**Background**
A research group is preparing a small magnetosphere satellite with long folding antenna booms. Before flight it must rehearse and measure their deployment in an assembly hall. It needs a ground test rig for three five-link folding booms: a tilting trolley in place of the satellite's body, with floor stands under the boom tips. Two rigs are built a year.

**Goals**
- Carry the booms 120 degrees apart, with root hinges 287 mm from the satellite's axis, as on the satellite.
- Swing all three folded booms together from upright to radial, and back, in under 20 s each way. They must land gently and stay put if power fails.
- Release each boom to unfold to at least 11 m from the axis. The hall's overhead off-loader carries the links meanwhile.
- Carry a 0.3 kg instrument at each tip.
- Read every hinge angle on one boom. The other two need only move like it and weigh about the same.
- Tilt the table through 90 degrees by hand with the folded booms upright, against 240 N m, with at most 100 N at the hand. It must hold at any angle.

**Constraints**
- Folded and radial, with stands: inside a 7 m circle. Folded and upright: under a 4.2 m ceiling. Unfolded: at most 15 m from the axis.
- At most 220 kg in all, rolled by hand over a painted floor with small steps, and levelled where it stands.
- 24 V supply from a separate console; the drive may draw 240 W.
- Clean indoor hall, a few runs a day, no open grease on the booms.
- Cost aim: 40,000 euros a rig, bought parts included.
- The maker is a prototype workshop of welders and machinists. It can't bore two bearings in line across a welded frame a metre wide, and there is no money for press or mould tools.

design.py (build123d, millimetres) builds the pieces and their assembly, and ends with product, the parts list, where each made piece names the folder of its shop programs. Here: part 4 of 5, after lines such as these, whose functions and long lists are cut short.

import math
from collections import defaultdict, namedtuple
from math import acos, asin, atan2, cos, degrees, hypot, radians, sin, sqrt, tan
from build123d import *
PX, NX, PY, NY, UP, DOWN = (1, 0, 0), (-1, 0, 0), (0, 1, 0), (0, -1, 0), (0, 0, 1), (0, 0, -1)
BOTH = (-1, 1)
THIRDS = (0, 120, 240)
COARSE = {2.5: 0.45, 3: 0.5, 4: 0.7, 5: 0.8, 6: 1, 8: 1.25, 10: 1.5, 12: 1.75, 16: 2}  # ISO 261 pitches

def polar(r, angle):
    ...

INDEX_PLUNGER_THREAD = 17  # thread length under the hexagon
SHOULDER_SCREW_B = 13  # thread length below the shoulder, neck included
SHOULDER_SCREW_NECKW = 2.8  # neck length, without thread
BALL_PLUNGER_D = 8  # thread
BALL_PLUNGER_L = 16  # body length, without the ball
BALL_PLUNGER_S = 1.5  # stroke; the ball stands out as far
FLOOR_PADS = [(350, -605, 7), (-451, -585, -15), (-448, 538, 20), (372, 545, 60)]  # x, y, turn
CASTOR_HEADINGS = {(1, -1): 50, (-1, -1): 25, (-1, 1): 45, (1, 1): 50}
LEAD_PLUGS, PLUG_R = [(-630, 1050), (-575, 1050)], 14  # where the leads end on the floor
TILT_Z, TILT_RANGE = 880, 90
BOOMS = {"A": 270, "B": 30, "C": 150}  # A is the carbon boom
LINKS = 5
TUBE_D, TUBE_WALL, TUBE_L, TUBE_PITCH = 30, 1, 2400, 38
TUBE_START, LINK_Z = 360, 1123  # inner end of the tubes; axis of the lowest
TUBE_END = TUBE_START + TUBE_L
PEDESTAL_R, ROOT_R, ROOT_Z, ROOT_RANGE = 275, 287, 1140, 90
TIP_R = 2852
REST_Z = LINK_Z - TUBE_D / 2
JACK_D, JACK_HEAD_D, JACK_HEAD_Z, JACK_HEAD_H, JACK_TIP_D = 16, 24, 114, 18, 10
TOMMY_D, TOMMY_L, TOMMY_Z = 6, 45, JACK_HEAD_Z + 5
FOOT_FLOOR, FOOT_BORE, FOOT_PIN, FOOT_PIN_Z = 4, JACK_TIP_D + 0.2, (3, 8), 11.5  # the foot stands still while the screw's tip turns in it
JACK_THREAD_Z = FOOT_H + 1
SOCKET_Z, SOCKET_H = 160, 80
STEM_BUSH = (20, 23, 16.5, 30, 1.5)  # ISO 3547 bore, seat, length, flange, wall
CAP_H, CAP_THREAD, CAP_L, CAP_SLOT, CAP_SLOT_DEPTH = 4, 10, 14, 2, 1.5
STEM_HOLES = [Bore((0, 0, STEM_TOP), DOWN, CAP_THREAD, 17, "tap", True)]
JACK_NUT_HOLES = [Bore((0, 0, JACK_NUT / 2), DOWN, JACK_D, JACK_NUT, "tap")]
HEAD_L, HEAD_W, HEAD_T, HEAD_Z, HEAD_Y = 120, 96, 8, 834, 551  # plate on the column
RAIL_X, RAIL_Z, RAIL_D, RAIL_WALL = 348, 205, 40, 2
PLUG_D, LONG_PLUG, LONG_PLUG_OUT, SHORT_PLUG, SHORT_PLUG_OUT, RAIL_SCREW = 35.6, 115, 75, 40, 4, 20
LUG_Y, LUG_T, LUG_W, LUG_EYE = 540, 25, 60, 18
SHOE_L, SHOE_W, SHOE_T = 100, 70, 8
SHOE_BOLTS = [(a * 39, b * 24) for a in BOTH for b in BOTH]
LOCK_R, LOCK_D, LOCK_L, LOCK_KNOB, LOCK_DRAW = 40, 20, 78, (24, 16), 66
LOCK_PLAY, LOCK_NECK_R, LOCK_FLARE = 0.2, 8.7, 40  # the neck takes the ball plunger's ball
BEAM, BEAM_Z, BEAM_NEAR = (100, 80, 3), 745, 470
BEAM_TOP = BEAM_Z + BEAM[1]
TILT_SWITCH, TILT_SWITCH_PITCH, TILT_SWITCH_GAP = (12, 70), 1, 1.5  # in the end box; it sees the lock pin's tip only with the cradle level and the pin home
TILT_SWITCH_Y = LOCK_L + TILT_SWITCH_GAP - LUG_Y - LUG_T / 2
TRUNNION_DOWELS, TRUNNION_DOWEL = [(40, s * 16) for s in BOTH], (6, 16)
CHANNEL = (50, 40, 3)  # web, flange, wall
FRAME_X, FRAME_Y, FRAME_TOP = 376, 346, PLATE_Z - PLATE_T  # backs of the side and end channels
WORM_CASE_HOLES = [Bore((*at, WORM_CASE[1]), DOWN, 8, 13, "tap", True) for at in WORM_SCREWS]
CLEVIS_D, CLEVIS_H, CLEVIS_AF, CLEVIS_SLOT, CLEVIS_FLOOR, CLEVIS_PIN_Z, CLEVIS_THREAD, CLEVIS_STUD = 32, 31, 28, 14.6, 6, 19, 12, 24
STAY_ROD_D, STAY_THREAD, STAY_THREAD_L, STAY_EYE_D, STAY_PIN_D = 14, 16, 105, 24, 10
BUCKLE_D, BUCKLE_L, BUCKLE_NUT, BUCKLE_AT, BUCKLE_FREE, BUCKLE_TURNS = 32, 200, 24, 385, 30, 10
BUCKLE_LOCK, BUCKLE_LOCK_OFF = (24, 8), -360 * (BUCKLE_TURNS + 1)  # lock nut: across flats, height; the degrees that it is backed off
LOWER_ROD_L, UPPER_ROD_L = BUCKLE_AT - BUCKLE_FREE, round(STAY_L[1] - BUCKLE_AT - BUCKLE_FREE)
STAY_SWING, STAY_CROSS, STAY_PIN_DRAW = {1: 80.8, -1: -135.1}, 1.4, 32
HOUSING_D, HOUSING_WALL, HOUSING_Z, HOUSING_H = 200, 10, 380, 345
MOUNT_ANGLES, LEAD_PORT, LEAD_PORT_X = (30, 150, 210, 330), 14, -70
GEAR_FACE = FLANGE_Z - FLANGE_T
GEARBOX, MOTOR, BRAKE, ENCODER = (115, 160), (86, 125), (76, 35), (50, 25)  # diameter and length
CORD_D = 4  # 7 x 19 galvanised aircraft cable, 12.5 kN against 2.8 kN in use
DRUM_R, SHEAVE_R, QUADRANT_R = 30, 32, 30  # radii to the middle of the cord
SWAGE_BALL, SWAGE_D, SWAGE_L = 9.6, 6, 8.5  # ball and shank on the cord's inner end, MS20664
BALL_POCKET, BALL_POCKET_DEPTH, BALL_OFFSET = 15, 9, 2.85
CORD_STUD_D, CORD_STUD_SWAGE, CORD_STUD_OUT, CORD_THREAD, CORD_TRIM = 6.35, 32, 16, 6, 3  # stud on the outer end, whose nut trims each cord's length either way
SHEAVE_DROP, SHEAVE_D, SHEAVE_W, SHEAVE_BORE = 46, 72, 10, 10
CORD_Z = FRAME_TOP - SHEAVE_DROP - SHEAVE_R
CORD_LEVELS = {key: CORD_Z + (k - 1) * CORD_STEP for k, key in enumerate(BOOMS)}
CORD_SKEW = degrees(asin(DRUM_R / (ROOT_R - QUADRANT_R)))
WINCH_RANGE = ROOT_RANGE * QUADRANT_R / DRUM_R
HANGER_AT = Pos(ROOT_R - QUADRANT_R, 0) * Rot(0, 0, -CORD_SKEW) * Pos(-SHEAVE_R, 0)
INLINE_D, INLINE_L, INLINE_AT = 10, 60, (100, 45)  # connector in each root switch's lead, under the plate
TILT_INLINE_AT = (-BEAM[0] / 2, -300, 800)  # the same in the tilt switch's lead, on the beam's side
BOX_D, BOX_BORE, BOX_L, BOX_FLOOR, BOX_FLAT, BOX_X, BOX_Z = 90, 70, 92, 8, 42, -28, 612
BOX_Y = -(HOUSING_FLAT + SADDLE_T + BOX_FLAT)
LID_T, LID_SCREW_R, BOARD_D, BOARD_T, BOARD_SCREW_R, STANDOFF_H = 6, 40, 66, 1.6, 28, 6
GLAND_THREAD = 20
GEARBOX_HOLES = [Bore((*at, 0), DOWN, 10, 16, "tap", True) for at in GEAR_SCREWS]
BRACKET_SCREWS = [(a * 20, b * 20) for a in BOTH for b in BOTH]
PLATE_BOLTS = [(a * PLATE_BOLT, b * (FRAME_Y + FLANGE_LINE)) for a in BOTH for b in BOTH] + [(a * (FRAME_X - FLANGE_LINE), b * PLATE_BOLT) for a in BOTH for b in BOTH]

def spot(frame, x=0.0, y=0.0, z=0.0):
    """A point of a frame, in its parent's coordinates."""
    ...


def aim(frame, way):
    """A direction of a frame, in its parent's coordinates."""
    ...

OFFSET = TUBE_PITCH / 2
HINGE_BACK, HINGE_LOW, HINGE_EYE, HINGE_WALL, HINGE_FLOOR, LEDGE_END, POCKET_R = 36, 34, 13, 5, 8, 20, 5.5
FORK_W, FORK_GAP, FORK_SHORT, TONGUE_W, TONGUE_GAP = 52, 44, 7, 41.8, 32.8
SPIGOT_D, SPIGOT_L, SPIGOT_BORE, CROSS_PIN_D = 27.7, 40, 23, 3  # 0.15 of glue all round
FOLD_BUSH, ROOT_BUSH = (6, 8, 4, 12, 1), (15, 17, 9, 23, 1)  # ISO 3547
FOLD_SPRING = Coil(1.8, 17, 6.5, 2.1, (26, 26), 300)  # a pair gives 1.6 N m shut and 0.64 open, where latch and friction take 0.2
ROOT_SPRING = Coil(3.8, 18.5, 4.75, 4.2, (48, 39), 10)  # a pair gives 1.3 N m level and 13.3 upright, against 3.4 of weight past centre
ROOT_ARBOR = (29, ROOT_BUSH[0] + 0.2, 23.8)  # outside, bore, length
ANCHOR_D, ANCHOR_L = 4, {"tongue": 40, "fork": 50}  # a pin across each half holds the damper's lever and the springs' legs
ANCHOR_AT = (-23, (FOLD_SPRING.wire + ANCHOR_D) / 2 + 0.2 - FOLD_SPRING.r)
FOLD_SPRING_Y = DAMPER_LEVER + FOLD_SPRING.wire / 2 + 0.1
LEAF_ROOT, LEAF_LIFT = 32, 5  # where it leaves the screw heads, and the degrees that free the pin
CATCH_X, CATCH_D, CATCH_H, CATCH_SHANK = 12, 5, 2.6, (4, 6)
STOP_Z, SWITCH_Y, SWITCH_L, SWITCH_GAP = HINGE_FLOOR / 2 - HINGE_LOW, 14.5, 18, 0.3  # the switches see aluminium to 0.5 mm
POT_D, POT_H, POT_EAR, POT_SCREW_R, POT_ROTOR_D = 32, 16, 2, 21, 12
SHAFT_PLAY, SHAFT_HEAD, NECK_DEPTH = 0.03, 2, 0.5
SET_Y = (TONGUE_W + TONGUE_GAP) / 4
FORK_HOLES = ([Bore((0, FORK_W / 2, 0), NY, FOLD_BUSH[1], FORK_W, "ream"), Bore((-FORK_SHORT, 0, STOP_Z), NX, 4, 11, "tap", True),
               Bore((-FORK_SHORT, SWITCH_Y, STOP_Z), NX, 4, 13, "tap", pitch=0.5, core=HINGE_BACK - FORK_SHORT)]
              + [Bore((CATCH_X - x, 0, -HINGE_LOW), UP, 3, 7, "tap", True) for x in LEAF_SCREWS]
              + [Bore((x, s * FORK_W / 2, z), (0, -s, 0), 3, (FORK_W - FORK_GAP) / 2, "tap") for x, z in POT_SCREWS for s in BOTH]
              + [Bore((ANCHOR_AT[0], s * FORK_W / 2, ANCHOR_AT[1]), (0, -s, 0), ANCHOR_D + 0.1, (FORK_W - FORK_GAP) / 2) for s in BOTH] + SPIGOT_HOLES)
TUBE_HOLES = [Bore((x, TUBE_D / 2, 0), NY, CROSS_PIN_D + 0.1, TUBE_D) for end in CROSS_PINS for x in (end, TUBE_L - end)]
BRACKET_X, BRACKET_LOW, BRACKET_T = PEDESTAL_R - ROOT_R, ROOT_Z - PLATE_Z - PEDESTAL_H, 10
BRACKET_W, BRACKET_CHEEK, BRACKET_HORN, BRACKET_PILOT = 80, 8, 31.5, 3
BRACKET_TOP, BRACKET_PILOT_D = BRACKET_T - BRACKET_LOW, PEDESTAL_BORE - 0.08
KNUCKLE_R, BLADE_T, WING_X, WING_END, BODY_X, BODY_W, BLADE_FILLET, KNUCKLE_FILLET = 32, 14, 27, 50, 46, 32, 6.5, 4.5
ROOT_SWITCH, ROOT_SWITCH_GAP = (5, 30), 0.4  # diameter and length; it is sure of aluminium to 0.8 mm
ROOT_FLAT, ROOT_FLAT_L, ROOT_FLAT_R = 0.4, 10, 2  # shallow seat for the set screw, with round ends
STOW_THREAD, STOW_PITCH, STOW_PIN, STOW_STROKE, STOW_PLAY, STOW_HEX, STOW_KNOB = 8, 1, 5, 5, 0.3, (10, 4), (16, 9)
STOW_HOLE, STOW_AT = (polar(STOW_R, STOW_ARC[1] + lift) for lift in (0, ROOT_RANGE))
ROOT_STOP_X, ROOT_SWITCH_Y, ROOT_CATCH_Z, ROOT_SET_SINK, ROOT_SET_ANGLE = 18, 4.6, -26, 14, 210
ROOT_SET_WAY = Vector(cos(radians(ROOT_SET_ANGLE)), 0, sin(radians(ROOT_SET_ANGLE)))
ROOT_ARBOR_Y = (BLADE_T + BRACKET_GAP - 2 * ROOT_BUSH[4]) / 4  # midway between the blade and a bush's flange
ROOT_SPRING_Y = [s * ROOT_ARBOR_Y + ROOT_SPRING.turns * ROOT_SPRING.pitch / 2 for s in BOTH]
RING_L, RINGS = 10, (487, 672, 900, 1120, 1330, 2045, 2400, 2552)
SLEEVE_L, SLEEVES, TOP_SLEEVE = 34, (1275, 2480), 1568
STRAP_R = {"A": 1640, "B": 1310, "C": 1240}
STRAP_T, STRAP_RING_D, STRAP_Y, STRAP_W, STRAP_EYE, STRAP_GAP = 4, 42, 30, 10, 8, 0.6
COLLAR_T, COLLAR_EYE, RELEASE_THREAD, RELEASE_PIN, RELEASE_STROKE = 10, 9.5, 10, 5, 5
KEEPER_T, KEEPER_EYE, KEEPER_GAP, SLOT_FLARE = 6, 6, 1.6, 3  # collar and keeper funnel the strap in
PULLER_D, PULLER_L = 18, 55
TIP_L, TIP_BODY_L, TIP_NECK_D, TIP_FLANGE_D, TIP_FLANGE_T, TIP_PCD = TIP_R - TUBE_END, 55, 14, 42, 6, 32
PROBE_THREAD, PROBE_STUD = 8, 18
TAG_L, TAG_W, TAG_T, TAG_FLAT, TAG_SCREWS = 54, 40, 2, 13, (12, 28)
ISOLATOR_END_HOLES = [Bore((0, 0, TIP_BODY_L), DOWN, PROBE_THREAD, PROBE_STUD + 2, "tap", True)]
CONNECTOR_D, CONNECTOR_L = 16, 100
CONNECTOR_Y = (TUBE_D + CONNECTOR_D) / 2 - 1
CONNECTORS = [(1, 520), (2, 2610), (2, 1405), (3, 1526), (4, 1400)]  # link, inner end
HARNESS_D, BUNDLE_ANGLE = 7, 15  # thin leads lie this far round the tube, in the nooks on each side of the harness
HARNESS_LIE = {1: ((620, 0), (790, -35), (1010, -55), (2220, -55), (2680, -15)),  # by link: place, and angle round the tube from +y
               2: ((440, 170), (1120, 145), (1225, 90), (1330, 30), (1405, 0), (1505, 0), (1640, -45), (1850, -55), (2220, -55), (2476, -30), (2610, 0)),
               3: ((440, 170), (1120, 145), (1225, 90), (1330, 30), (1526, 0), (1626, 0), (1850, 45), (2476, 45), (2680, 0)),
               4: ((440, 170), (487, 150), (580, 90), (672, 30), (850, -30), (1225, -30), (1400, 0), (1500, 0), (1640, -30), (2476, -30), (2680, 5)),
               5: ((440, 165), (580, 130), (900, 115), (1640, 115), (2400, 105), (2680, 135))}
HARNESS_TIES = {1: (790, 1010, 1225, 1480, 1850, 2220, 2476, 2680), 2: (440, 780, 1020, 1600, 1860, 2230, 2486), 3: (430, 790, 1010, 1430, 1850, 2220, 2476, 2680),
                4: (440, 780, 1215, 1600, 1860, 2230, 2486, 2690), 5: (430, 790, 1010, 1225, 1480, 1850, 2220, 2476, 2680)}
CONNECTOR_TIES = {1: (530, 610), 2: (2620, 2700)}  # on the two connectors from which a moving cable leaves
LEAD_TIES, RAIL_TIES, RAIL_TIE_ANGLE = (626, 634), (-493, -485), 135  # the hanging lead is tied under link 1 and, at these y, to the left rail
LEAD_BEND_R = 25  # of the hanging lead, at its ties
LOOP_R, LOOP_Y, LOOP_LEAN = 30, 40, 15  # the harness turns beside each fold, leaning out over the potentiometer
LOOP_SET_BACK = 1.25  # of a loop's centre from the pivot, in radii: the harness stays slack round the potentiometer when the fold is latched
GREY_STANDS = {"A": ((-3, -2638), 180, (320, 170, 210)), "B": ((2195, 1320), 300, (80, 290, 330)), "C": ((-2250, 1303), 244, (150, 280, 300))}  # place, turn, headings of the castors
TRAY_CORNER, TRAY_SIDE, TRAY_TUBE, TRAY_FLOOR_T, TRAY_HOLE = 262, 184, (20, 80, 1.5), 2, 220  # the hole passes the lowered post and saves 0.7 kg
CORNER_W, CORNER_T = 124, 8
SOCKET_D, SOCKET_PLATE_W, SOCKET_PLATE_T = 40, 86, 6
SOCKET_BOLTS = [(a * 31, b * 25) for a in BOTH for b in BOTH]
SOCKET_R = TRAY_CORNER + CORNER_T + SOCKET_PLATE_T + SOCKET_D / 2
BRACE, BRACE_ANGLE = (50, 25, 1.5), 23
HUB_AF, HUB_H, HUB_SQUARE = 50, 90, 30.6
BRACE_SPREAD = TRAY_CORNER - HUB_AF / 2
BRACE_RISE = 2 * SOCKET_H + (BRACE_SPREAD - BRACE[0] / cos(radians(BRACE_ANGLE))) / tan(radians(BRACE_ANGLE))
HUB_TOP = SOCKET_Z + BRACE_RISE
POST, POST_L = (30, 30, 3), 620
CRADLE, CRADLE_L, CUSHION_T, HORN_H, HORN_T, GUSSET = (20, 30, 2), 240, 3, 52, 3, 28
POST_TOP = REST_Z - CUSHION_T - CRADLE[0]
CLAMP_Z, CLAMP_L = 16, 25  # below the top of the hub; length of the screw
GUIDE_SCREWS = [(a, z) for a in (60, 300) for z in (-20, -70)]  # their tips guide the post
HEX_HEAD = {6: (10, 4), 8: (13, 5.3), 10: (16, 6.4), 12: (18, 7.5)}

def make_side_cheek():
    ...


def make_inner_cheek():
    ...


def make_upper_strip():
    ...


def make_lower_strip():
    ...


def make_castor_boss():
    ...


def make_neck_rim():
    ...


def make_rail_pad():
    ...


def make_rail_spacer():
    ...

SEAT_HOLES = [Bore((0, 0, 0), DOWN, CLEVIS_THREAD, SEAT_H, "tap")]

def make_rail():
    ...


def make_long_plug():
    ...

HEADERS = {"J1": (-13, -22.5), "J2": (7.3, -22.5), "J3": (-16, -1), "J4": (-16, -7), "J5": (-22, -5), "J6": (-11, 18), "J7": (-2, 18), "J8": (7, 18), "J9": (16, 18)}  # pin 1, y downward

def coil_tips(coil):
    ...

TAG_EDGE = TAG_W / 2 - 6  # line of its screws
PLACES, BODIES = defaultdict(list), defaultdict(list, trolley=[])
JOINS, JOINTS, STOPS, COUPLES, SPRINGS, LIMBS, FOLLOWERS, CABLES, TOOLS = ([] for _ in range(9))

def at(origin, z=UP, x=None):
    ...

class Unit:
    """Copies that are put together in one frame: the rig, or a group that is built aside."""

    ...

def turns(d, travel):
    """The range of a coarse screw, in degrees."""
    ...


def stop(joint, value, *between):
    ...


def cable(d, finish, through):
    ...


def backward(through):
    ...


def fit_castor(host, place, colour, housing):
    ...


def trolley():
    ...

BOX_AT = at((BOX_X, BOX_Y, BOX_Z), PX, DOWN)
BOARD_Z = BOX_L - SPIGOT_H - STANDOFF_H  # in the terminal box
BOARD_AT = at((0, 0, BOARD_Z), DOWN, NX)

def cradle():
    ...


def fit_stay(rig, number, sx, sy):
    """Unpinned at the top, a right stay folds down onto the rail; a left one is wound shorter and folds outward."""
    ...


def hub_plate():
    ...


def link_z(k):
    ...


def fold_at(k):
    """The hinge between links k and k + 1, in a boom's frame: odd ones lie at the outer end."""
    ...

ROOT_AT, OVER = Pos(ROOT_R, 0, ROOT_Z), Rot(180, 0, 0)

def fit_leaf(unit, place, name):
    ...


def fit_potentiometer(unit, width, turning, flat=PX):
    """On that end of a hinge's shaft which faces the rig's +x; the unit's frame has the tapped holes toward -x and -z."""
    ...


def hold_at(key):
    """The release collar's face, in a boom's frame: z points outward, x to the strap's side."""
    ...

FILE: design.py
def link(key, k, frame):
    """One tube with its rests and fittings; gives the unit and its named copies."""
    carbon, z = key == "A", link_z(k)
    unit, has = Unit(f"link {key}{k}", frame, f"link {key}{k}"), {}
    tube = has["tube"] = unit.add("Carbon tube" if carbon else "Boom tube", Pos(TUBE_START, 0, z))
    rests = [(r - RING_L / 2, "Rest ring") for r in RINGS] if carbon else [(r - SLEEVE_L / 2, "Rest sleeve") for r in SLEEVES]
    strap = Pos(0, 0, STRAP_GAP + STRAP_T) * OVER if key == "C" else Pos(0, 0, STRAP_GAP)
    offsets = {1: {"Release collar": Pos(0, 0, -COLLAR_T), "Strap keeper": Pos(0, 0, STRAP_GAP + STRAP_T + KEEPER_GAP + KEEPER_T) * OVER}, LINKS: {"Tie strap": strap}}.get(k, {})
    ties = {piece: hold_at(key) * offset for piece, offset in offsets.items()}  # threaded on here, but bonded with the pack shut on shims
    rests += [(TOP_SLEEVE - SLEEVE_L / 2, "Rest sleeve")] * (carbon and k == LINKS) + [(place.position.X, piece) for piece, place in ties.items()]
    for r, piece in sorted(rests):
        has[piece] = unit.add(piece, ties.get(piece, at((r, 0, z), PX)), PX, round(TUBE_END - r) + 20, glue=tube)
    if k == 1:
        has["knuckle"] = unit.add("Gold knuckle" if carbon else "Root knuckle", ROOT_AT, NX, glue=tube)
        seat = ROOT_AT * at((QUADRANT_R, 0, -KNUCKLE_R), DOWN, PY)
        unit.add("Cord stud", seat, UP)
        unit.add("Cord nut", seat, travel=30)
    else:
        hinge = unit.within(fold_at(k - 1) * OVER)
        fork = has["fork"] = hinge.add("Gold fork" if carbon else "Hinge fork", way=PX, glue=tube)
        for s in BOTH:
            hinge.add("Fold bush", at((0, s * FORK_GAP / 2, 0), (0, -s, 0)), path=[(0, -8 * s, 0), (40, 0, 0)], press=fork)
        bolt = Unit(f"stop of {unit.name}", hinge.frame, unit.body)
        has["stop"] = bolt.add("Screw M4x12", at((-4, 0, STOP_Z), PX))
        bolt.add("Stop nut M4", at((-FORK_SHORT, 0, STOP_Z), PX, PY), NX, 20)
        hinge.fit(bolt, PX, 40)
        if carbon:
            hinge.add("Latch switch", at((-SWITCH_GAP, SWITCH_Y, STOP_Z), PX), travel=40)
            hinge.add("Switch nut", at((-FORK_SHORT, SWITCH_Y, STOP_Z), PX, PY), travel=20)
        fit_leaf(hinge, at((CATCH_X, 0, -HINGE_LOW), DOWN, PX), f"fold {key}{k - 1} latch")
    if k < LINKS:
        hinge = unit.within(fold_at(k))
        tongue = has["tongue"] = hinge.add("Gold tongue" if carbon else "Hinge tongue", way=PX, glue=tube)
        hinge.add("Latch pin", at((-CATCH_X, 0, -HINGE_LOW), DOWN), travel=30, glue=tongue)
    else:
        end = at((TUBE_END, 0, z), PX, DOWN)
        tip = has["tip"] = unit.add("Tip isolator" if carbon else "Tip flange", end, glue=tube)
        if carbon:
            tip = unit.add("Probe lug", end * Pos(0, 0, TIP_BODY_L))
            unit.add("Tag plate", at((TUBE_END + TIP_BODY_L / 2, -TAG_EDGE, z - TAG_FLAT), DOWN, PX), travel=30)
            unit.add_all("Tag screw", [at((TUBE_END + r, 0, z - TAG_FLAT - TAG_T), DOWN) for r in TAG_SCREWS], travel=30)
        TOOLS.append({"on": tip, "at": unit.point(TIP_R, 0, z), "payload_kg": 0.3})
    for r in (r for on, r in CONNECTORS if carbon and on == k):
        unit.add("Harness connector", Pos(r, 0, z), PY, 40, glue=tube)
    for holes, fitting in ((TUBE_HOLES[1 - k % 2::2], has["fork" if k > 1 else "knuckle"]), (TUBE_HOLES[k % 2::2], has["tongue" if k < LINKS else "tip"])):
        unit.add_all("Cross pin", [at((TUBE_START + hole.at[0], -TUBE_D / 2, z), PY) for hole in holes], glue=fitting)
    return unit, has


def fit_springs(unit, name, piece, coil, places, arbor, moving, way=UP):
    """arbor lists what the coils are slipped over, as (piece, place, body)."""
    group = Unit(name, unit.frame, unit.body)
    core = [group.copy(*part) for part in arbor]
    group.put(core)
    for place in places:
        spring = group.add(piece, place, PY if place.position.Y > 0 else NY, 50)
        SPRINGS.append({"copy": spring, **{end: [body, unit.point(*spot(place, *tip))] for end, body, tip in zip(("from", "to"), (unit.body, moving), coil_tips(coil))}})
    unit.fit(group, way, 90)
    return core


def fit_release(unit, key):
    pin, hold = f"release pin {key}", unit.within(hold_at(key) * Pos(STRAP_Y, 0))
    release = Unit(f"release {key}", hold.frame, unit.body)
    if key == "A":
        release.put([release.copy("Pin puller", Location()), release.copy("Puller pin", Location(), pin)])
    else:
        seat = at((0, 0, -INDEX_PLUNGER_THREAD), DOWN)
        release.put([release.copy("Plunger body", seat), release.copy("Plunger pin", seat, pin)])
        release.add("Plunger nut", at((0, 0, -COLLAR_T), DOWN), UP, 30)
    hold.fit(release, DOWN, 30)
    hold.joint(f"release {key}", "slide", unit.body, pin, (0, 0, 0), DOWN, [0, RELEASE_STROKE])


def fit_anchor_pin(half, kind, *seats):
    """Retaining compound holds it in the cheeks and takes the play out of the damper's eye."""
    half.add(f"{kind.capitalize()} anchor pin", at((ANCHOR_AT[0], -ANCHOR_L[kind] / 2, ANCHOR_AT[1]), PY), travel=60, glue=seats)


def pack(key, frame):
    """Five links, hinged on the bench from the last down to the first; gives the unit and the knuckle."""
    units, has = zip(*[link(key, k, frame) for k in range(1, LINKS + 1)])
    for k in range(LINKS - 1, 0, -1):
        hinge, upper, side = units[k - 1].within(fold_at(k)), units[k].body, PY if k % 2 else NY
        coils = [at((0, y, 0), NY, DOWN) for y in (-FOLD_SPRING_Y, FOLD_SPRING_Y + FOLD_SPRING.turns * FOLD_SPRING.pitch)]
        case, rotor = fit_springs(hinge, f"springs of fold {key}{k}", "Fold spring", FOLD_SPRING, coils, [("Damper case", Location(), hinge.body), ("Damper rotor", OVER, upper)], upper)
        fit_anchor_pin(hinge, "tongue", has[k - 1]["tongue"], case)
        # A fold is put together nearly open, its springs held wound 130 degrees by a loop of wire that is then cut; swinging it shut winds the rest.
        hinge.fit(units[k], PX, 100, turn={"at": hinge.point(), "axis": hinge.way(PY), "angle": 170})
        hinge.add("Fold shaft", at((0, 0, 0), side, PX), tuple(-Vector(side)), 80)
        hinge.add("Set screw M2.5", at(((FOLD_BUSH[0] - SHAFT_PLAY) / 2 - NECK_DEPTH + 8, SET_Y, 0), PX), travel=20)
        fit_anchor_pin(hinge.within(OVER, upper), "fork", has[k]["fork"], rotor)
        if key == "A":
            fit_potentiometer(hinge.within(OVER, upper), FORK_W, hinge.body)
    fit_release(units[0], key)
    # The folds are made for orbit: in the hall a fold opens, and an open boom stands, only with the fold shafts and the tip hung from the hall's off-loader
    # The dampers hold each fold to 5 degrees a second, and 2 as it latches; those of folds 1 and 3 are set a tenth stiffer, which keeps the links off the floor
    after, rest = {f"release {key}": RELEASE_STROKE}, "Rest ring" if key == "A" else "Rest sleeve"
    for k, (below, above) in enumerate(zip(has, has[1:]), 1):
        name = f"fold {key}{k}"
        units[k - 1].within(fold_at(k)).joint(name, "hinge", units[k - 1].body, units[k].body, (0, 0, 0), PY, [0, 180], after=after | {f"{name} latch": LEAF_LIFT})
        stop(name, 0, above[rest], below[rest])
        stop(name, 180, above["stop"], below["tongue"])
        after[name] = 90 if k == 1 else 180
    return units[0], has[0]["knuckle"]


def fit_boom(rig, key):
    boom, carbon = rig.within(Rot(0, 0, BOOMS[key]), "cradle"), key == "A"
    root, first, half = boom.within(ROOT_AT), f"link {key}1", BRACKET_W / 2
    bracket = Unit(f"bracket {key}", root.frame, "cradle")
    base = bracket.add("Gold bracket" if carbon else "Root bracket")
    for s in BOTH:
        bracket.add("Root bush", at((0, s * (half - BRACKET_CHEEK), 0), (0, -s, 0)), path=[(0, -12 * s, 0), (0, 0, 40)], press=base)
    cone = bracket.add("Detent pin", at((0, -half, ROOT_CATCH_Z), NY), travel=30, glue=base)
    bolt = Unit(f"root stop {key}", root.frame, "cradle")
    head = bolt.add("Root stop bolt", Pos(ROOT_STOP_X, 0, -KNUCKLE_R - HEX_HEAD[6][1]))
    bolt.add("Stop nut M6", Pos(ROOT_STOP_X, 0, BRACKET_TOP), DOWN, 20)
    bracket.fit(bolt, UP, 80)
    bracket.add("Root switch", Pos(0, ROOT_SWITCH_Y, -KNUCKLE_R - ROOT_SWITCH_GAP), DOWN, 40)
    bracket.add("Root switch nut", Pos(0, ROOT_SWITCH_Y, BRACKET_TOP), travel=20)
    root.fit(bracket, UP, 60)
    root.add_all("Screw M5x20", [Pos(BRACKET_X + x, y, BRACKET_TOP) for x, y in BRACKET_SCREWS], travel=90)
    unit, knuckle = pack(key, boom.frame)
    for s, y in zip(BOTH, ROOT_SPRING_Y):  # the springs go onto the knuckle from the sides, and their legs enter the bracket as the pack is lowered
        arbor = at((0, s * ROOT_ARBOR_Y - ROOT_ARBOR[2] / 2, 0), PY)
        fit_springs(unit.within(ROOT_AT, "cradle"), f"root spring {key} {'left' if s > 0 else 'right'}", "Root spring", ROOT_SPRING, [at((0, y, 0), NY, PX)], [("Root arbor", arbor, "cradle")], first, (0, s, 0))
    root.fit(unit, UP, 100)
    root.add("Root shaft", at((0, 0, 0), PY, ROOT_SET_WAY), NY, 110, first)
    root.add("Set screw M5", at(ROOT_SET_WAY * ((ROOT_BUSH[0] - SHAFT_PLAY) / 2 - ROOT_FLAT + 8), ROOT_SET_WAY), travel=50, body=first)
    detent = f"root {key} detent"
    fit_leaf(root.within(Location(), first), at((0, -half, ROOT_CATCH_Z), NY, NX), detent)
    FOLLOWERS.append({"joint": detent, "between": [detent, cone], "toward": -1})
    if carbon:
        fit_potentiometer(root, BRACKET_W, first, ROOT_SET_WAY)
    stow, pin = root.within(at((STOW_AT[0], half, STOW_AT[1]), PY, PX)), f"stow pin {key}"
    stow.put([stow.copy("Stow plunger", Location()), stow.copy("Stow pin", Location(), pin)], UP, 40)
    stow.joint(f"stow {key}", "slide", "cradle", pin, (0, 0, 0), DOWN, [0, STOW_STROKE], after={"winch": WINCH_RANGE})
    root.joint(f"root {key}", "hinge", "cradle", first, (0, 0, 0), NY, [0, ROOT_RANGE])
    stop(f"root {key}", 0, knuckle, head)
    stop(f"root {key}", ROOT_RANGE, knuckle, base)
    COUPLES.append({"follows": f"root {key}", "drive": "winch", "ratio": DRUM_R / QUADRANT_R, "cable": True})  # the cord only raises; springs and weight lower


def fit_clamp(stand, name, piece, place, post, hub, lowest, top, rest, tube):
    """The screw that holds a stand's post, and the post's travel from the hub up to the boom."""
    screw = stand.add(piece, place, body=f"clamp {name}")
    stand.joint(f"clamp {name}", "screw", stand.body, f"clamp {name}", tuple(place.position), aim(place, UP), turns(8, 10), pitch=COARSE[8], comes_out=True)
    stand.joint(f"post {name}", "slide", stand.body, f"post {name}", (0, 0, place.position.Z), UP, [lowest, 0], after={f"clamp {name}": 360}, holds_by=[screw, post])
    stop(f"post {name}", lowest, top, hub)
    stop(f"post {name}", 0, rest, tube)  # with the boom away the post lifts right out


def grey_stand(key, tube):
    place, turned, headings = GREY_STANDS[key]
    stand = Unit(f"stand {key}", Pos(place) * Rot(0, 0, turned), f"stand {key}")
    floor = stand.add("Tray floor", Pos(0, 0, SOCKET_Z - TRAY_FLOOR_T))
    thirds, middle = [stand.within(Rot(0, 0, a)) for a in THIRDS], SOCKET_Z + SOCKET_H / 2
    sides = [third.add("Tray side", at((TRAY_TUBE[0] / 2 - TRAY_SIDE, 0, middle), PY, NX), UP, weld=floor) for third in thirds]
    corners = [third.add("Tray corner", at((TRAY_CORNER, 0, middle), PX, PY), weld=[s for s in sides if s != across]) for third, across in zip(thirds, sides)]
    lean = Pos(TRAY_CORNER - BRACE_SPREAD / 2, 0, SOCKET_Z + BRACE_RISE / 2) * Rot(0, -BRACE_ANGLE, 0)
    braces = [third.add("Brace", lean, UP, 620, weld=corner) for third, corner in zip(thirds, corners)]
    hub = stand.add("Stand hub", Pos(0, 0, HUB_TOP), travel=120, weld=braces)
    for a, z in GUIDE_SCREWS:
        stand.add("Guide screw", at((*polar(HUB_AF / 2, a), HUB_TOP + z), (*polar(1, a), 0)), travel=40)
    for third, angle, heading in zip(thirds, THIRDS, headings):
        holder = Unit(f"socket {key}{angle}", third.frame, stand.body)
        plate = holder.add("Socket plate", at((TRAY_CORNER + CORNER_T, 0, middle), PX, PY))
        housing = holder.add("Castor socket", Pos(SOCKET_R, 0, SOCKET_Z), PX, weld=plate)
        third.fit(holder, PX, 60)
        third.add_all("Bolt M8", [at((SOCKET_R - SOCKET_D / 2, y, middle + z), PX) for y, z in SOCKET_BOLTS], travel=70)
        fit_castor(third, Pos(SOCKET_R, 0) * Rot(0, 0, heading - turned - angle), "Grey", housing)
    post = Unit(f"post {key}", stand.frame, f"post {key}")
    upright = post.add("Post", Pos(0, 0, POST_TOP - POST_L))
    bar = post.add("Cradle bar", at((-CRADLE_L / 2, 0, POST_TOP + CRADLE[0] / 2), PX, UP), UP, weld=upright)
    for half in (post, post.within(Rot(0, 0, 180))):
        knee = half.add("Cradle gusset", at((POST[0] / 2, HORN_T / 2, POST_TOP), NY, PX), weld=[upright, bar])
        half.add("Cradle horn", at((CRADLE_L / 2, 0, POST_TOP + HORN_H / 2), PX, PY), weld=bar)
    cushion = post.add("Cushion", Pos(0, 0, REST_Z - CUSHION_T), glue=bar)
    stand.fit(post, UP, 320)
    fit_clamp(stand, key, "Clamp screw", at((-POST[0] / 2, 0, HUB_TOP - CLAMP_Z), NX), upright, hub, round(HUB_TOP - POST_TOP + GUSSET, 2), knee, cushion, tube)
    return stand

def lay_cords(rig):
    # A cord comes ready swaged and stays with its boom. Its ball is led down the pedestal and hooked into the drum through the guard's window; the order lists it early
    for key, angle in BOOMS.items():
        boom = rig.within(Rot(0, 0, angle), "cradle")
        sheave, root, z = boom.within(HANGER_AT * Pos(0, 0, FRAME_TOP - SHEAVE_DROP)), boom.within(ROOT_AT), CORD_LEVELS[key]
        anchor = [boom.via((0.5 - DRUM_R, BALL_OFFSET - y, z), PY, "drum") for y in (SWAGE_L, 0)]
        drum = [boom.via((*polar(DRUM_R, a), z), (*polar(1, a - 90), 0), body) for a, body in ((135, "drum"), (125, "cradle"), (90 - CORD_SKEW, "cradle"))]
        round_sheave = [sheave.via((u * SHEAVE_R, 0, v * SHEAVE_R), (-v, 0, u)) for u, v in (polar(1, a) for a in (270, 315, 360))]
        quadrant = [root.via((u * QUADRANT_R, 0, v * QUADRANT_R), (v, 0, -u), f"link {key}1" if a < 180 else None) for a in (180, 135, 85, 45, 0) for u, v in [polar(1, a)]]
        cable(CORD_D, "steel", anchor + drum + round_sheave + quadrant + [root.via((QUADRANT_R, 0, CORD_TRIM + 2 - KNUCKLE_R), DOWN, f"link {key}1")])


def harness_angle(k, r):
    """How far round link k's tube the harness lies at that place."""
    lie = HARNESS_LIE[k]
    r = min(max(r, lie[0][0]), lie[-1][0])
    return next(a + (b - a) * (r - start) / (end - start) for (start, a), (end, b) in zip(lie, lie[1:]) if r <= end)


def tie_boom_harness(rig):
    for k, places in HARNESS_TIES.items():
        unit, tube = rig.within(Rot(0, 0, BOOMS["A"]) * Pos(0, 0, link_z(k)), f"link A{k}"), BODIES[f"link A{k}"][0]
        unit.tie("Harness tie", [at((r, 0, 0), PX, (0, *polar(1, harness_angle(k, r)))) for r in places] + [at((r, 0, 0), PX, DOWN) for r in LEAD_TIES if k == 1], tube)
        unit.tie("Connector tie", [at((r, 0, 0), PX, PY) for r in CONNECTOR_TIES.get(k, ())], tube)
    u, v = polar(1, RAIL_TIE_ANGLE)
    rig.tie("Rail tie", [at((-RAIL_X, y, RAIL_Z), PY, (u, 0, v)) for y in RAIL_TIES], "Long plug-1")


def lay_boom_harness(rig):
    boom = rig.within(Rot(0, 0, BOOMS["A"]))
    out, back, tan_lead, white = PX, NX, "#c98a52 plastic", "white plastic"

    def along(k, way, *stations):
        """Stations are (radius from the plate's centre, angle round the tube from +y, distance from its axis)."""
        return [boom.via((r, polar(off, a)[0], link_z(k) + polar(off, a)[1]), way, f"link A{k}") for r, a, off in stations]

    def tied(k, start, end, d=HARNESS_D, nook=0):
        """In the bundle: on the tube at each tie and where it changes sides, and over what rings the tube."""
        beds = dict.fromkeys([*HARNESS_TIES[k], *(r for r, a in HARNESS_LIE[k] if a == 90)], TUBE_D) | dict.fromkeys(RINGS + (TOP_SLEEVE,) * (k == LINKS), TUBE_PITCH)
        beds |= {STRAP_R["A"]: STRAP_RING_D} if k in (1, LINKS) else {}
        places = sorted((r for r in beds if min(start, end) <= r <= max(start, end)), reverse=start > end)
        points = [(r, y, link_z(k) + z) for r in places for y, z in [polar((beds[r] + d) / 2, harness_angle(k, r) + nook * BUNDLE_ANGLE)]]
        return boom.run(points, *[out if start < end else back] * 2, f"link A{k}")

    def plug(n, way, leaving):
        k, r = CONNECTORS[n]
        return along(k, way, (r + CONNECTOR_L * ((way == out) == leaving), 0, CONNECTOR_Y))

    def loop(k, r=LOOP_R, y=LOOP_Y, lean=LOOP_LEAN, set_back=LOOP_SET_BACK):
        """From link k up to the next. It is free between the nearest ties and pulls nearly straight as the fold opens; its crown is drawn on link k"""
        bend = boom.within(fold_at(k) * Pos(-set_back * r, y) * Rot(0, 0, lean))
        return [bend.via((u * r, 0, v * r), (-v, 0, u), f"link A{k + (a > 0)}") for a in (-90, 0, 90) for u, v in [polar(1, a)]]

    cable(HARNESS_D, tan_lead, plug(0, out, True) + tied(1, 660, TUBE_END) + loop(1) + plug(1, back, False))
    cable(HARNESS_D, tan_lead, plug(1, back, True) + tied(2, 2560, 1550) + plug(2, back, False))
    cable(HARNESS_D, tan_lead, plug(2, back, True) + tied(2, 1350, TUBE_START) + loop(2) + tied(3, TUBE_START, 1450) + plug(3, out, False))
    cable(HARNESS_D, tan_lead, plug(3, out, True) + along(3, out, (1660, 12, 20)) + tied(3, 1700, TUBE_END) + loop(3) + tied(4, TUBE_END, 1550) + plug(4, back, False))
    cable(HARNESS_D, tan_lead, plug(4, back, True) + tied(4, 1350, TUBE_START) + loop(4) + tied(5, TUBE_START, TUBE_END) + along(5, out, (TUBE_END + 12, 199, 29.5)))

    def from_potentiometer(hinge, width, side, way, body):
        """The lead leaves on the hinge's axis, so that it only twists if it goes to the other link."""
        cap = width / 2 + POT_H
        return [hinge.via((0, side * cap, 0), (0, side, 0)), hinge.via((12 * way[0], side * (cap + 12), 0), way, body)]

    # Each potentiometer and each switch has its own three-core lead, to the next connector of the link that carries it; those of fold 4 go over to link 4.
    pots, switches = {}, {}
    for k in range(1, LINKS):
        hinge = boom.within(fold_at(k), f"link A{k + 1}")
        pots[k] = from_potentiometer(hinge, FORK_W, 1 if k % 2 else -1, NX, f"link A{min(k + 1, LINKS - 1)}")
        switches[k] = hinge.run([(-SWITCH_GAP - SWITCH_L, -SWITCH_Y, -STOP_Z), (-HINGE_BACK - 4, -SWITCH_Y, -STOP_Z)], NX, NX) + [hinge.via((-56, 0, OFFSET + 18), (-1, 1.2, 0))] * (k % 2)
    cable(3, white, pots[1] + plug(1, back, False))
    cable(2, white, switches[1] + [boom.via((2724, 15, link_z(2) + 11), (-1, 0.7, -0.9), "link A2")] + plug(1, back, False))
    switches[4] += [boom.within(fold_at(4), "link A5").via((-52, -28, 26), (0, -1, -0.3))] + backward(loop(4, 12, -45, 0, 1.4))
    for leads, d, nook in ((pots, 3, -1), (switches, 2, 1)):
        near_side = [(r, a + 8 * nook, off) for r, a, off in ((410, 10, 30), (487, 10, 22), (672, 0, 21))]
        cable(d, white, leads[2] + along(3, out, *near_side) + [boom.via((730 - 4 * nook, 0, link_z(3) + OFFSET), (1, -0.5, 0), "link A3")] + tied(3, 750, 1450, d, nook) + plug(3, out, False))
        cable(d, white, leads[3] + tied(4, TUBE_END, 1550, d, nook) + plug(4, back, False))
        cable(d, white, leads[4] + along(4, out, *near_side) + tied(4, 750, 1350, d, nook) + plug(4, out, False))
    cable(3, white, from_potentiometer(boom.within(ROOT_AT, "cradle"), BRACKET_W, 1, PX, "link A1") + along(1, out, (487, 20, 22)) + plug(0, out, False))
    cable(3, "black plastic", along(1, back, (STRAP_R["A"] - COLLAR_T - PULLER_L, -10, STRAP_Y)) + tied(1, 1500, 660, 3, 1) + plug(0, back, False))
    cable(5, tan_lead, boom.run([(568, CONNECTOR_Y + CONNECTOR_D / 2, LINK_Z), (605, CONNECTOR_Y + 6, LINK_Z - 23), (652, CONNECTOR_Y, LINK_Z - 81)], body="link A1"))  # tail of the connector's lacing
    # The ties take any pull on the lead. Between them its bight of 1.7 m hangs free: it spans 1.0 m with the pack level, and 1.4 m at most as it rises and turns over.
    first, under = boom.within(Pos(0, 0, LINK_Z), "link A1"), -(TUBE_D + HARNESS_D) / 2
    drop = [first.via(place, way) for place, way in (((CONNECTORS[0][1] - LEAD_BEND_R, 17, -LEAD_BEND_R), (0, -0.2, -1)), ((CONNECTORS[0][1], 12, -2 * LEAD_BEND_R), out), *(((r, 0, under), out) for r in LEAD_TIES),
                                                     ((LEAD_TIES[-1] + LEAD_BEND_R, 0, under - LEAD_BEND_R), DOWN))]
    x, z = polar((PLUG_D + HARNESS_D) / 2, RAIL_TIE_ANGLE)
    on_rail = [(x - RAIL_X, y, RAIL_Z + z) for y in RAIL_TIES]
    bight = rig.run([(-20, -705, 720), (-60, -632, 470), (-90, -625, 250), (-110, -645, 60), (-150, -678, 8), (-215, -680, 12), (-288, -671, 60), (-329, -656, 150), (-360, -625, 235), (-364, -580, 266), (-364, -538, 251), on_rail[0]], DOWN, PY)
    cable(HARNESS_D, "dark grey rubber", plug(0, back, True) + drop + bight
          + rig.run([on_rail[1], (-380, -455, 212), (-408, -425, 160), (-450, -370, 40), (-505, -204, 4), (-570, 300, 4), (-620, 800, 6), (*LEAD_PLUGS[0], PLUG_R)], PY, PY))


def lay_winch_leads(rig):
    unit, black = rig.within(Location(), "cradle"), "black rubber"
    board = BOX_X + BOARD_Z - BOARD_T
    cable(9, black, unit.run([(board, BOX_Y, BOX_Z), (BOX_X - 32, BOX_Y, BOX_Z)], NX, NX) + unit.run([(-60, BOX_Y, BOX_Z), (-112, -185, 650), (-45, -300, 722), (35, -440, 720), (-20, -505, 630)])[1:-1]
          + rig.run([(-20, -505, 630), (-120, -470, 300), (-200, -400, 50), (-290, -250, 5), (-480, 150, 5), (-560, 600, 5), (-570, 850, 8), (*LEAD_PLUGS[1], PLUG_R)], last=PY))

    def header(name):
        return [unit.within(BOX_AT * BOARD_AT).via((HEADERS[name][0] + 2, -HEADERS[name][1], BOARD_T + z), UP) for z in (0, 14)]

    def from_board(name, x, z):
        return header(name) + [unit.via((x, BOX_Y + BOX_BORE / 2 - 2, BOX_Z + z), PY), unit.via((x, 2 + HOUSING_WALL - HOUSING_D / 2, BOX_Z + z), PY)]

    for name in ("J1", "J3"):  # its phases and its control cores
        cable(5, black, header(name) + [unit.via((BOX_X + BOX_FLOOR, BOX_Y, BOX_Z), NX)])
    z = GEAR_FACE - GEARBOX[1]
    for name, d, size, (x, high) in (("J2", 5, MOTOR, (0, -4)), ("J5", 3, BRAKE, (5, 0)), ("J4", 4.5, ENCODER, (-5, 0))):
        end = z - size[1] / 2
        cable(d, black, from_board(name, x, high) + [unit.via((x, -68, BOX_Z - 25), DOWN), unit.via((x, -66, end + 24), DOWN), unit.via((x, -sqrt(size[0] ** 2 / 4 - x * x), end), PY)])
        z -= size[1]
    for k, angle in enumerate(BOOMS.values()):  # root switches: down the pedestal to a connector; from there over the beam and through the motor flange
        root, x = unit.within(Rot(0, 0, angle) * ROOT_AT), 2.4 * (k - 1)
        low = FRAME_TOP - ROOT_Z
        inner, outer = (root.via((INLINE_AT[0] + end - ROOT_R, INLINE_AT[1], low - INLINE_D / 2 - 1), NX) for end in (0, INLINE_L))
        cable(2, "white plastic", root.run([(0, ROOT_SWITCH_Y, -KNUCKLE_R - ROOT_SWITCH_GAP - ROOT_SWITCH[1]), (0, ROOT_SWITCH_Y, low)], DOWN, DOWN) + [root.via((-10, 45, low - 20), (-1, 1, 0)), outer])
        cable(2, "white plastic", [inner, root.via((INLINE_AT[0] - 40 - ROOT_R, INLINE_AT[1], low - 25), (-1, 0, -0.3))] + [unit.via((LEAD_PORT_X, x, z), DOWN) for z in (CORD_Z, BEAM_Z + 5, GEAR_FACE - 5)] + [unit.via((-45, -58, BOX_Z + 40), (1, -0.6, -1.2))]
              + backward(from_board(f"J{6 + k}", x, 4.5)))
    tail, high, side = TILT_SWITCH_Y + TILT_SWITCH[1], TILT_Z + LOCK_R, -BEAM[0] / 2 - INLINE_D / 2 - 1  # tilt switch: down behind the end box, and along the beam
    near, far = (unit.via((side, TILT_INLINE_AT[1] + end, TILT_INLINE_AT[2]), PY) for end in (0, INLINE_L))
    cable(3, black, [unit.via((0, tail, high), PY), unit.via((0, tail + 10, high - 10), DOWN), unit.via((-35, tail + 10, BEAM_TOP + 6), (-1, 0, -0.3)), unit.via((side, tail + 40, BEAM_TOP - 12), (0, 1, -0.4)), near])
    cable(3, black, [far, unit.via((side - 6, -50, TILT_INLINE_AT[2]), PY)] + [unit.via((LEAD_PORT_X - 3, 0, z), DOWN) for z in (BEAM_Z + 5, GEAR_FACE - 5)]
          + [unit.via((-48, -60, BOX_Z + 43), (1, -0.6, -1.2))] + backward(from_board("J9", 0, 8)))


def lay_out():
    rig = Unit("rig")
    rig.fit(trolley())
    rig.fit(cradle(), UP, 520)
    for half in (rig, rig.within(Rot(0, 0, 180))):
        half.add_all("Bolt M8", [Pos(x, y - LUG_Y, HEAD_Z + HEAD_T + SHOE_T) for x, y in SHOE_BOLTS], travel=180)
    lock = (0, -LUG_Y - LUG_T / 2, TILT_Z + LOCK_R)
    pin = rig.add("Lock pin", at(lock, NY), body="lock pin")
    rig.joint("lock pin", "slide", "trolley", "lock pin", lock, NY, [0, LOCK_DRAW], comes_out=True)
    nose = at((-LOCK_NECK_R - BALL_PLUNGER_S, -LUG_Y, TILT_Z + LOCK_R), PX)
    ball = rig.copy("Ball plunger ball", nose, "lock ball")
    rig.put([rig.copy("Ball plunger body", nose), ball], NX, 60)
    rig.joint("lock ball", "slide", "trolley", "lock ball", tuple(nose.position), NX, [0, BALL_PLUNGER_S])
    FOLLOWERS.append({"joint": "lock ball", "between": [ball, pin], "toward": -1})
    for number, (sx, sy) in enumerate(CASTOR_HEADINGS, 1):
        fit_stay(rig, number, sx, sy)
    rig.fit(hub_plate(), UP, 100)
    rig.add_all("Plate screw", [at((*p, FRAME_TOP - CHANNEL[2]), DOWN) for p in PLATE_BOLTS], travel=130, body="cradle")
    for key in BOOMS:
        fit_boom(rig, key)
    for stand in [grey_stand(key, BODIES[f"link {key}1"][0]) for key in GREY_STANDS]:
        key = stand.name[-1]
        rig.fit(stand, (*polar(1, BOOMS[key]), 0), 100)
        rig.joint(stand.name, "slide", "trolley", stand.body, tuple(stand.frame.position), (*polar(1, BOOMS[key] + 90), 0), [0, 500], loose=True, after={f"clamp {key}": 360, f"post {key}": -HORN_H})
    for n, (x, y, turned) in enumerate(FLOOR_PADS, 1):
        away = NY if y < 0 else PY
        rig.add("Floor pad", Pos(x, y) * Rot(0, 0, turned), away, 250, f"pad {n}")
        rig.joint(f"pad {n}", "slide", "trolley", f"pad {n}", (x, y, 0), away, [0, 250], loose=True, after={f"jack {n}": 1440})
    for piece, place in zip(("Sensor plug", "Console plug"), LEAD_PLUGS):
        rig.add(piece, at((*place, PLUG_R), PY), UP, 60)
    lay_cords(rig)
    lay_boom_harness(rig)
    tie_boom_harness(rig)
    lay_winch_leads(rig)
    return rig


# ================================================================ Materials and finishes
YELLOW, GREY, BLACK, DARK = "#e2bc78 paint", "#7f8293 paint", "black paint", "#3c3c40 paint"
BRIGHT, GOLD, COPPER = "aluminium", "#c9983f anodised aluminium", "#dca56e anodised aluminium"
STEEL, STRONG, ALLOY, DURAL = "mild steel S235", "structural steel S355", "aluminium 6061-T6", "aluminium 7075-T6"
TEMPERED = "alloy steel 42CrMo4"  # bought as +QT bar, yield 750 MPa, and turned as it comes
WINCH_DRIVE = "planetary gear motor 115 mm, 264 N m, 236:1, brushless 24 V 170 W, with Hall sensors, spring brake and geared multi-turn absolute encoder, 4096 turns, SSI"
TILT_DRIVE = "quarter-turn worm gearbox 60:1, self-locking, 400 N m, bore 30, flange F07, with end stops and crank"
TILT_BEARING = "spherical plain bearing GE 30 C, 30 x 47 x 22, PTFE-lined"
DAMPER = "rotary vane damper 28 x 32, hollow, 200 degrees, one-way, adjustable, 20 N m s/rad"
LOCK_PLUNGER = "ball plunger M8 x 16, slot, steel, 15 to 30 N"
STAY = "turnbuckle stay M16 left and right, eye and eye, with lock nut"
WHEEL = "solid wheel 125 x 38, bore 15, plain bearing, rubber, 100 kg"
POT = "hollow-shaft potentiometer 32 mm, 5k linear"
STOW_PLUNGER = "mini index plunger M8x1, pin 5, travel 5, with rest position, stainless"
CABLE_TIE = "cable tie 3.6 x 200, nylon, 180 N"
PULLER, PLUNGER = "solenoid pin puller 24 V 12 W, M10x1, pin 5, stroke 5", "index plunger M10x1, pin 5, travel 5, with rest position"


def thread(male, d, start, end, pitch=None):
    return {"male": male, "d": d, "pitch": pitch or COARSE[d], "from": list(start), "to": list(end)}


def tapped(holes):
    return [thread(False, h.d, h.at, Vector(h.at) + Vector(h.way) * h.depth, h.pitch) for h in holes if h.kind == "tap"]


def stud(d, length):
    return [thread(True, d, (0, 0, -length), (0, 0, -round(2 * COARSE[d])))]


def made(material, finish, *names, **more):
    return {name: {"folder": name.lower().replace(" ", "_"), "material": material, "finish": finish, **more} for name in names}


def bought(name, finish=None, material=None, grams=None, **more):
    return {"bought": name, **{word: value for word, value in (("finish", finish), ("material", material), ("grams", grams)) if value}, **more}


def bush(size, grams):
    return bought("flanged composite bush {} x {} x {}, flange {}".format(*size), "tin-plated steel", "mild steel strip with sintered bronze and PTFE lining", grams)


HINGE_PIECES = made(DURAL, BRIGHT, "Root bracket", "Root knuckle", "Hinge tongue") | made(DURAL, BRIGHT, "Hinge fork", threads=tapped(FORK_HOLES))
PIECES = {
    **made(STEEL, YELLOW, "Side cheek", "Inner cheek", "Upper strip", "Lower strip", "Castor boss", "Neck rim", "Rail spacer", "Rail pad", "Rail", "Long plug", "Short plug", "Column", "Column head", "Column knee", "Bearing shoe",
           "Trunnion", "Trunnion plate", "Stop plate", "Cradle end", "Cradle beam", "End box", "End box lid", "End channel", "Winch mount"),
    **made(STRONG, YELLOW, "Bearing lug", "Drive trunnion", "Upright", "Side channel"),
    **made(STEEL, YELLOW, "Stay seat", threads=tapped(SEAT_HOLES)),
    **{f"{colour} {name}": piece for colour, paint in (("Yellow", YELLOW), ("Grey", GREY)) for name, piece in {
        **made(STEEL, paint, "castor cheek", "castor crown", "castor web"), **made(STEEL, paint, "castor stem", threads=tapped(STEM_HOLES)),
        **made(STEEL, paint, "castor cap", threads=stud(CAP_THREAD, CAP_L)), **made(STEEL, paint, "jack nut", threads=tapped(JACK_NUT_HOLES))}.items()},
    **made("steel C45", "zinc steel", "Jack screw", threads=[thread(True, JACK_D, (0, 0, JACK_THREAD_Z), (0, 0, JACK_HEAD_Z - 4))]),
    **made("steel C45", "zinc steel", "Jack foot", "Wheel axle"),
    **made("steel C45", YELLOW, "Yellow jack foot"),
    **made("steel C45", "blackened steel", "Clevis", threads=stud(CLEVIS_THREAD, CLEVIS_STUD)),
    **made(TEMPERED, "blackened steel", "Drum shaft", "Coupling", "Lock pin", "Stop pin"),
    **made(STEEL, "zinc steel", "Column sleeve", "Trunnion spacer", "Cord keeper"),
    **made(STEEL, BLACK, "Stay ear"),
    **made(STEEL, GREY, "Tray floor", "Tray side", "Tray corner", "Brace", "Stand hub", "Socket plate", "Castor socket", "Cradle bar", "Cradle gusset", "Cradle horn"),
    **made(STRONG, GREY, "Post"),
    **made(ALLOY, BLACK, "Winch housing", "Winch cover", "Motor flange"),
    **made(ALLOY, DARK, "Terminal box", "Box saddle", "Box lid"),
    **made(ALLOY, BRIGHT, "Hub plate", "Edge tab", "Quill", "Drum guard", "Sheave hanger", "Rest sleeve", "Release collar", "Strap keeper", "Tip flange"),
    **made(DURAL, BRIGHT, "Boom tube", "Tie strap"),
    **made(DURAL, BRIGHT, "Probe lug", threads=stud(PROBE_THREAD, PROBE_STUD)),
    **made(ALLOY, COPPER, "Pedestal", "Edge block", "Corner block"),
    **HINGE_PIECES,
    **{f"Gold {name.split()[1]}": piece | {"finish": GOLD} for name, piece in HINGE_PIECES.items()},
    **made(TEMPERED, "nickel", "Fold shaft", "Root shaft", "Latch pin", "Detent pin"),
    **made("spring steel", "steel", "Fold spring", "Latch leaf", flexible=True),
    **made("spring steel", "steel", "Root spring"),
    **made("acetal (POM)", "white plastic", "Root arbor"),
    **made("PA6", "white plastic", "Port liner", "Lead liner"),
    **made("phosphor bronze", "bronze", "Sheave"),
    **made("phenolic laminate", "#8f927e plastic", "Rest ring"),
    **made("phenolic laminate", "#ead9c4 plastic", "Tip isolator", threads=tapped(ISOLATOR_END_HOLES)),
    **made("phenolic laminate", "#dcb391 plastic", "Tag plate"),
    **made("plywood", "#d9b4a0 paint", "Floor pad"),
    **made("rubber", "black rubber", "Cushion"),
    **made("FR4", "green", "Terminal board"),
    "Carbon tube": bought("roll-wrapped carbon fibre tube 30 x 1 x 2400, ends drilled", "#151515 plastic", "carbon fibre", 345),
    "Wheel centre": bought(WHEEL, "grey plastic", "pa6", 129),
    "Wheel bearing": bought(WHEEL, "grey plastic", "pa6", 14),
    "Wheel tread": bought(WHEEL, "black rubber", "rubber", 211),
    "Lower stay rod": bought(STAY, "blackened steel", "steel", 480, threads=[thread(True, STAY_THREAD, (0, 0, LOWER_ROD_L - STAY_THREAD_L), (0, 0, LOWER_ROD_L))]),
    "Upper stay rod": bought(STAY, "blackened steel", "steel", 430, threads=[thread(True, STAY_THREAD, (0, 0, UPPER_ROD_L - STAY_THREAD_L), (0, 0, UPPER_ROD_L))]),
    "Turnbuckle": bought(STAY, "blackened steel", "steel", 500, threads=[thread(False, STAY_THREAD, (0, 0, s * BUCKLE_L / 2), (0, 0, s * (BUCKLE_L / 2 - BUCKLE_NUT))) for s in BOTH]),
    "Buckle lock nut": bought(STAY, "zinc steel", "steel", 18, threads=[thread(False, STAY_THREAD, (0, 0, 0), (0, 0, BUCKLE_LOCK[1]))]),
    "Clevis shim": bought("laminated shim washer 12.5 x 24 x 1, leaves of 0.05", "stainless steel", "stainless steel", 2.6),
    "Stay pin": bought("ball lock pin 10 x 30, round handle, stainless, 43 kN double shear", "stainless steel", "stainless steel", 45),
    "Winch gearbox": bought(WINCH_DRIVE, "steel", "steel", 9000, threads=tapped(GEARBOX_HOLES)),
    "Winch output": bought(WINCH_DRIVE, "steel", "steel", 470),
    "Winch motor": bought(WINCH_DRIVE, BLACK, "steel", 2600),
    "Winch brake": bought(WINCH_DRIVE, "zinc steel", "steel", 700),
    "Winch encoder": bought(WINCH_DRIVE, "black plastic", "pbt", 60),
    "Tilt gearbox": bought(TILT_DRIVE, YELLOW, "cast iron", 2300, threads=tapped(WORM_CASE_HOLES)),
    "Tilt wheel": bought(TILT_DRIVE, "steel", "ductile iron", 800),
    "Tilt worm": bought(TILT_DRIVE, "steel", "steel", 560),
    "Tilt crank": bought(TILT_DRIVE, BLACK, "steel", 400),
    "Tilt bearing race": bought(TILT_BEARING, "steel", "bearing steel", 70),
    "Tilt bearing ball": bought(TILT_BEARING, "steel", "bearing steel", 80),
    "Ball plunger body": bought(LOCK_PLUNGER, "blackened steel", "mild steel", 4.79, threads=[thread(True, BALL_PLUNGER_D, (0, 0, -BALL_PLUNGER_L), (0, 0, 0))]),
    "Ball plunger ball": bought(LOCK_PLUNGER, "steel", "hardened steel", 0.372),
    "Damper case": bought(DAMPER, "aluminium", "aluminium", 28),
    "Damper rotor": bought(DAMPER, "aluminium", "aluminium", 28),
    "Key": bought("parallel key DIN6885 A 8 x 7 x 50, steel C45", "steel", "steel C45", 21.23),
    "Cord stop": bought("swaged ball and shank MS20664 for 4 mm wire rope", "stainless steel", "stainless steel", 3.4),
    "Cord stud": bought("swaged stud terminal M6 for 4 mm wire rope", "stainless steel", "stainless steel", 8.5, threads=[thread(True, CORD_THREAD, (0, 0, -CORD_TRIM), (0, 0, CORD_STUD_OUT - 4))]),
    "Cord nut": bought("ISO4032 M6"),  # a full nut of class 8, proof load 17.2 kN, set with threadlocker
    "Bearing inner ring": bought("BEARING 6005"),
    "Bearing outer ring": bought("BEARING 6005"),
    "Drum circlip": bought("shaft circlip DIN 471 25 x 1.2, groove 23.9 x 1.3", "blackened steel", "spring steel", 1.838, flexible=True),
    "Axle clip": bought("DIN6799 12"),
    "Sheave pin": bought("shoulder screw 10 x 20, M8, ISO 7379, 12.9", "blackened steel", "alloy steel 12.9", 26.6, threads=[thread(True, 8, (0, 0, -SHOULDER_SCREW_NECKW), (0, 0, -SHOULDER_SCREW_B))]),
    "Cable gland": bought("cable gland M20 x 1.5, nylon, for 9 mm cable", "black plastic", "pa6", 12, threads=[thread(True, GLAND_THREAD, (0, 0, -8), (0, 0, 0), 1.5)]),
    "Standoff": bought("hexagon standoff M3 x 6, male and female, brass", "brass", "brass", 1.2, threads=[thread(True, 3, (0, 0, -5), (0, 0, 0)), thread(False, 3, (0, 0, STANDOFF_H), (0, 0, 0.8))]),
    "Console plug": bought("circular cable plug, keying N, 26 contacts, 7.5 A", "nickel", "zinc alloy", 70),
    "Sensor plug": bought("circular cable plug, keying W, 19 contacts, 13 A", "nickel", "zinc alloy", 70),
    "Switch connector": bought("keyed in-line connector M8, 3 contacts, with adhesive clip", "black plastic", "pa6", 10),
    "Potentiometer": bought(POT, "#94361c plastic", "bakelite", 22),
    "Potentiometer rotor": bought(POT, "black plastic", "acetal", 1),
    "Latch switch": bought("inductive proximity switch M4 x 0.5, 24 V, range 1 mm", "stainless steel", "stainless steel", 2, threads=[thread(True, 4, (0, 0, -SWITCH_L), (0, 0, 0), 0.5)]),
    "Root switch": bought("inductive proximity switch M5 x 0.5, 24 V, PNP, range 1 mm on all metals (factor 1)", "stainless steel", "stainless steel", 4, threads=[thread(True, ROOT_SWITCH[0], (0, 0, -ROOT_SWITCH[1]), (0, 0, 0), 0.5)]),
    "Tilt switch": bought("inductive proximity switch M12 x 1, 24 V, PNP, flush, range 4 mm", "nickel", "brass", 30, threads=[thread(True, TILT_SWITCH[0], (0, 0, -TILT_SWITCH[1]), (0, 0, 0), TILT_SWITCH_PITCH)]),
    **{f"{kind} tie": bought(CABLE_TIE, "#c4c7b0 plastic", "pa66", 0.8, flexible=True) for kind in ("Harness", "Connector", "Rail")},
    "Stow plunger": bought(STOW_PLUNGER, "stainless steel", "stainless steel", 4, threads=[thread(True, STOW_THREAD, (0, 0, -BRACKET_CHEEK), (0, 0, 0), STOW_PITCH)]),
    "Stow pin": bought(STOW_PLUNGER, "stainless steel", "hardened stainless steel", 14),
    "Harness connector": bought("sleeved in-line connector 16 x 100, keyed, 19 contacts", "#cfc48e plastic", "pa6", 45),
    "Pin puller": bought(PULLER, "steel", "steel", 85, threads=[thread(True, RELEASE_THREAD, (0, 0, -COLLAR_T), (0, 0, 0), 1)]),
    "Puller pin": bought(PULLER, "steel", "steel", 10),
    "Plunger body": bought(PLUNGER, "zinc steel", "zinc steel", 10, threads=[thread(True, RELEASE_THREAD, (0, 0, -1), (0, 0, -INDEX_PLUNGER_THREAD), 1)]),
    "Plunger pin": bought(PLUNGER, "grey plastic", "steel pin, blackened, with a pa6 knob", 10),
    "Plunger nut": bought("ISO4035 M10x1"),
    "Stem bush": bush(STEM_BUSH, 16),
    "Root bush": bush(ROOT_BUSH, 3.4),
    "Fold bush": bush(FOLD_BUSH, 1.1),
    "Clamp screw": bought("tommy screw M8 x 25", "blackened steel", "steel", 30, threads=[thread(True, 8, (0, 0, 0), (0, 0, CLAMP_L))]),
    "Tommy bar": bought(f"ISO2338 {TOMMY_D}x{TOMMY_L}", "blackened steel"),
    "Plate dowel": bought("ISO2338 8x16"),
    "Trunnion dowel": bought("ISO2338 {}x{}".format(*TRUNNION_DOWEL)),
    "Pedestal dowel": bought("ISO2338 4x12"),
    "Cross pin": bought(f"ISO2338 {CROSS_PIN_D}x{TUBE_D}"),
    "Foot pin": bought("ISO2338 {}x{}".format(*FOOT_PIN)),
    **{f"{kind.capitalize()} anchor pin": bought(f"ISO2338 {ANCHOR_D}x{length}") for kind, length in ANCHOR_L.items()},
    # Every screw of the booms, the winch and the castors that has no lock nut goes in with threadlocker
    "Bolt M8": bought("ISO4017 M8x16"),
    "Bolt M8x20": bought("ISO4017 M8x20"),
    "Column bolt": bought("ISO4017 M8x65", YELLOW),
    "Column nut": bought("ISO4032 M8", YELLOW),
    "Rail bolt": bought("ISO4017 M12x80", YELLOW),
    "Stay bolt": bought("ISO4017 M10x40", "blackened steel"),
    "Stay nut": bought("ISO7040 M10"),
    "Clevis nut": bought("ISO4032 M12"),
    "Root stop bolt": bought("ISO4017 M6x12"),
    "Guide screw": bought("ISO4017 M6x6", GREY),
    "Stop nut M6": bought("ISO4035 M6"),
    "Stop nut M4": bought("ISO4035 M4"),
    "Switch nut": bought("ISO4035 M4x0.5"),
    "Root switch nut": bought("ISO4035 M5x0.5"),
    "Tilt switch nut": bought("ISO4035 M12x1"),
    "Stop pin washer": bought("ISO7089 M16"),
    "Stop pin nut": bought("ISO7040 M16"),
    "Plate screw": bought("ISO4762 M10x20"),
    "Gearbox screw": bought("ISO4762 M10x20"),
    **{f"Screw {size}": bought(f"ISO4762 {size}") for size in ("M4x12", "M5x16", "M5x20", "M5x30", "M6x16", "M6x35")},

    "Button screw": bought("ISO7380 M3x6"),
    "Tag screw": bought("ISO7380 M3x8"),
    "Set screw M2.5": bought("ISO4026 M2.5x8"),
    "Set screw M5": bought("ISO4026 M5x8"),
}
STAY_PINS = {f"stay pin {n}": STAY_PIN_DRAW for n in range(1, 5)}
WOUND_IN = {f"{joint} {n}": hand * 360 * BUCKLE_TURNS for n in (2, 3) for joint, hand in (("turnbuckle", 1), ("stay eye", -1))} | {f"stay lock {n}": BUCKLE_LOCK_OFF for n in (2, 3)}
NEAR_STAYS = {"stay 1": STAY_SWING[1], "stay 2": STAY_SWING[-1]}
FAR_STAYS = {"stay 3": STAY_SWING[-1], "stay 4": STAY_SWING[1] - STAY_CROSS}  # the right one lies across its neighbour
UNLOCKED = {"lock pin": LOCK_DRAW} | STAY_PINS | WOUND_IN | NEAR_STAYS | FAR_STAYS
STOWED = {f"stow {key}": STOW_STROKE for key in BOOMS}
UNFOLDED = {f"fold {key}{k}": 180 for key in BOOMS for k in range(1, LINKS)}
FOLD_LATCHES = {f"{fold} latch": LEAF_LIFT for fold in UNFOLDED}


def undo(move):
    return dict.fromkeys(move, 0)


def copies(name, piece):
    return [place * piece for place in PLACES[name]]


if __name__ == "__main__":
    rig = lay_out()
    assembly = Compound(children=[
        *copies("Side cheek", make_side_cheek()),  # Side cheek
        *copies("Inner cheek", make_inner_cheek()),  # Inner cheek
        *copies("Upper strip", make_upper_strip()),  # Upper strip
        *copies("Lower strip", make_lower_strip()),  # Lower strip
        *copies("Castor boss", make_castor_boss()),  # Castor boss
        *copies("Neck rim", make_neck_rim()),  # Neck rim
        *copies("Rail spacer", make_rail_spacer()),  # Rail spacer
        *copies("Rail pad", make_rail_pad()),  # Rail pad
        *copies("Rail", make_rail()),  # Rail
        *copies("Long plug", make_long_plug()),  # Long plug
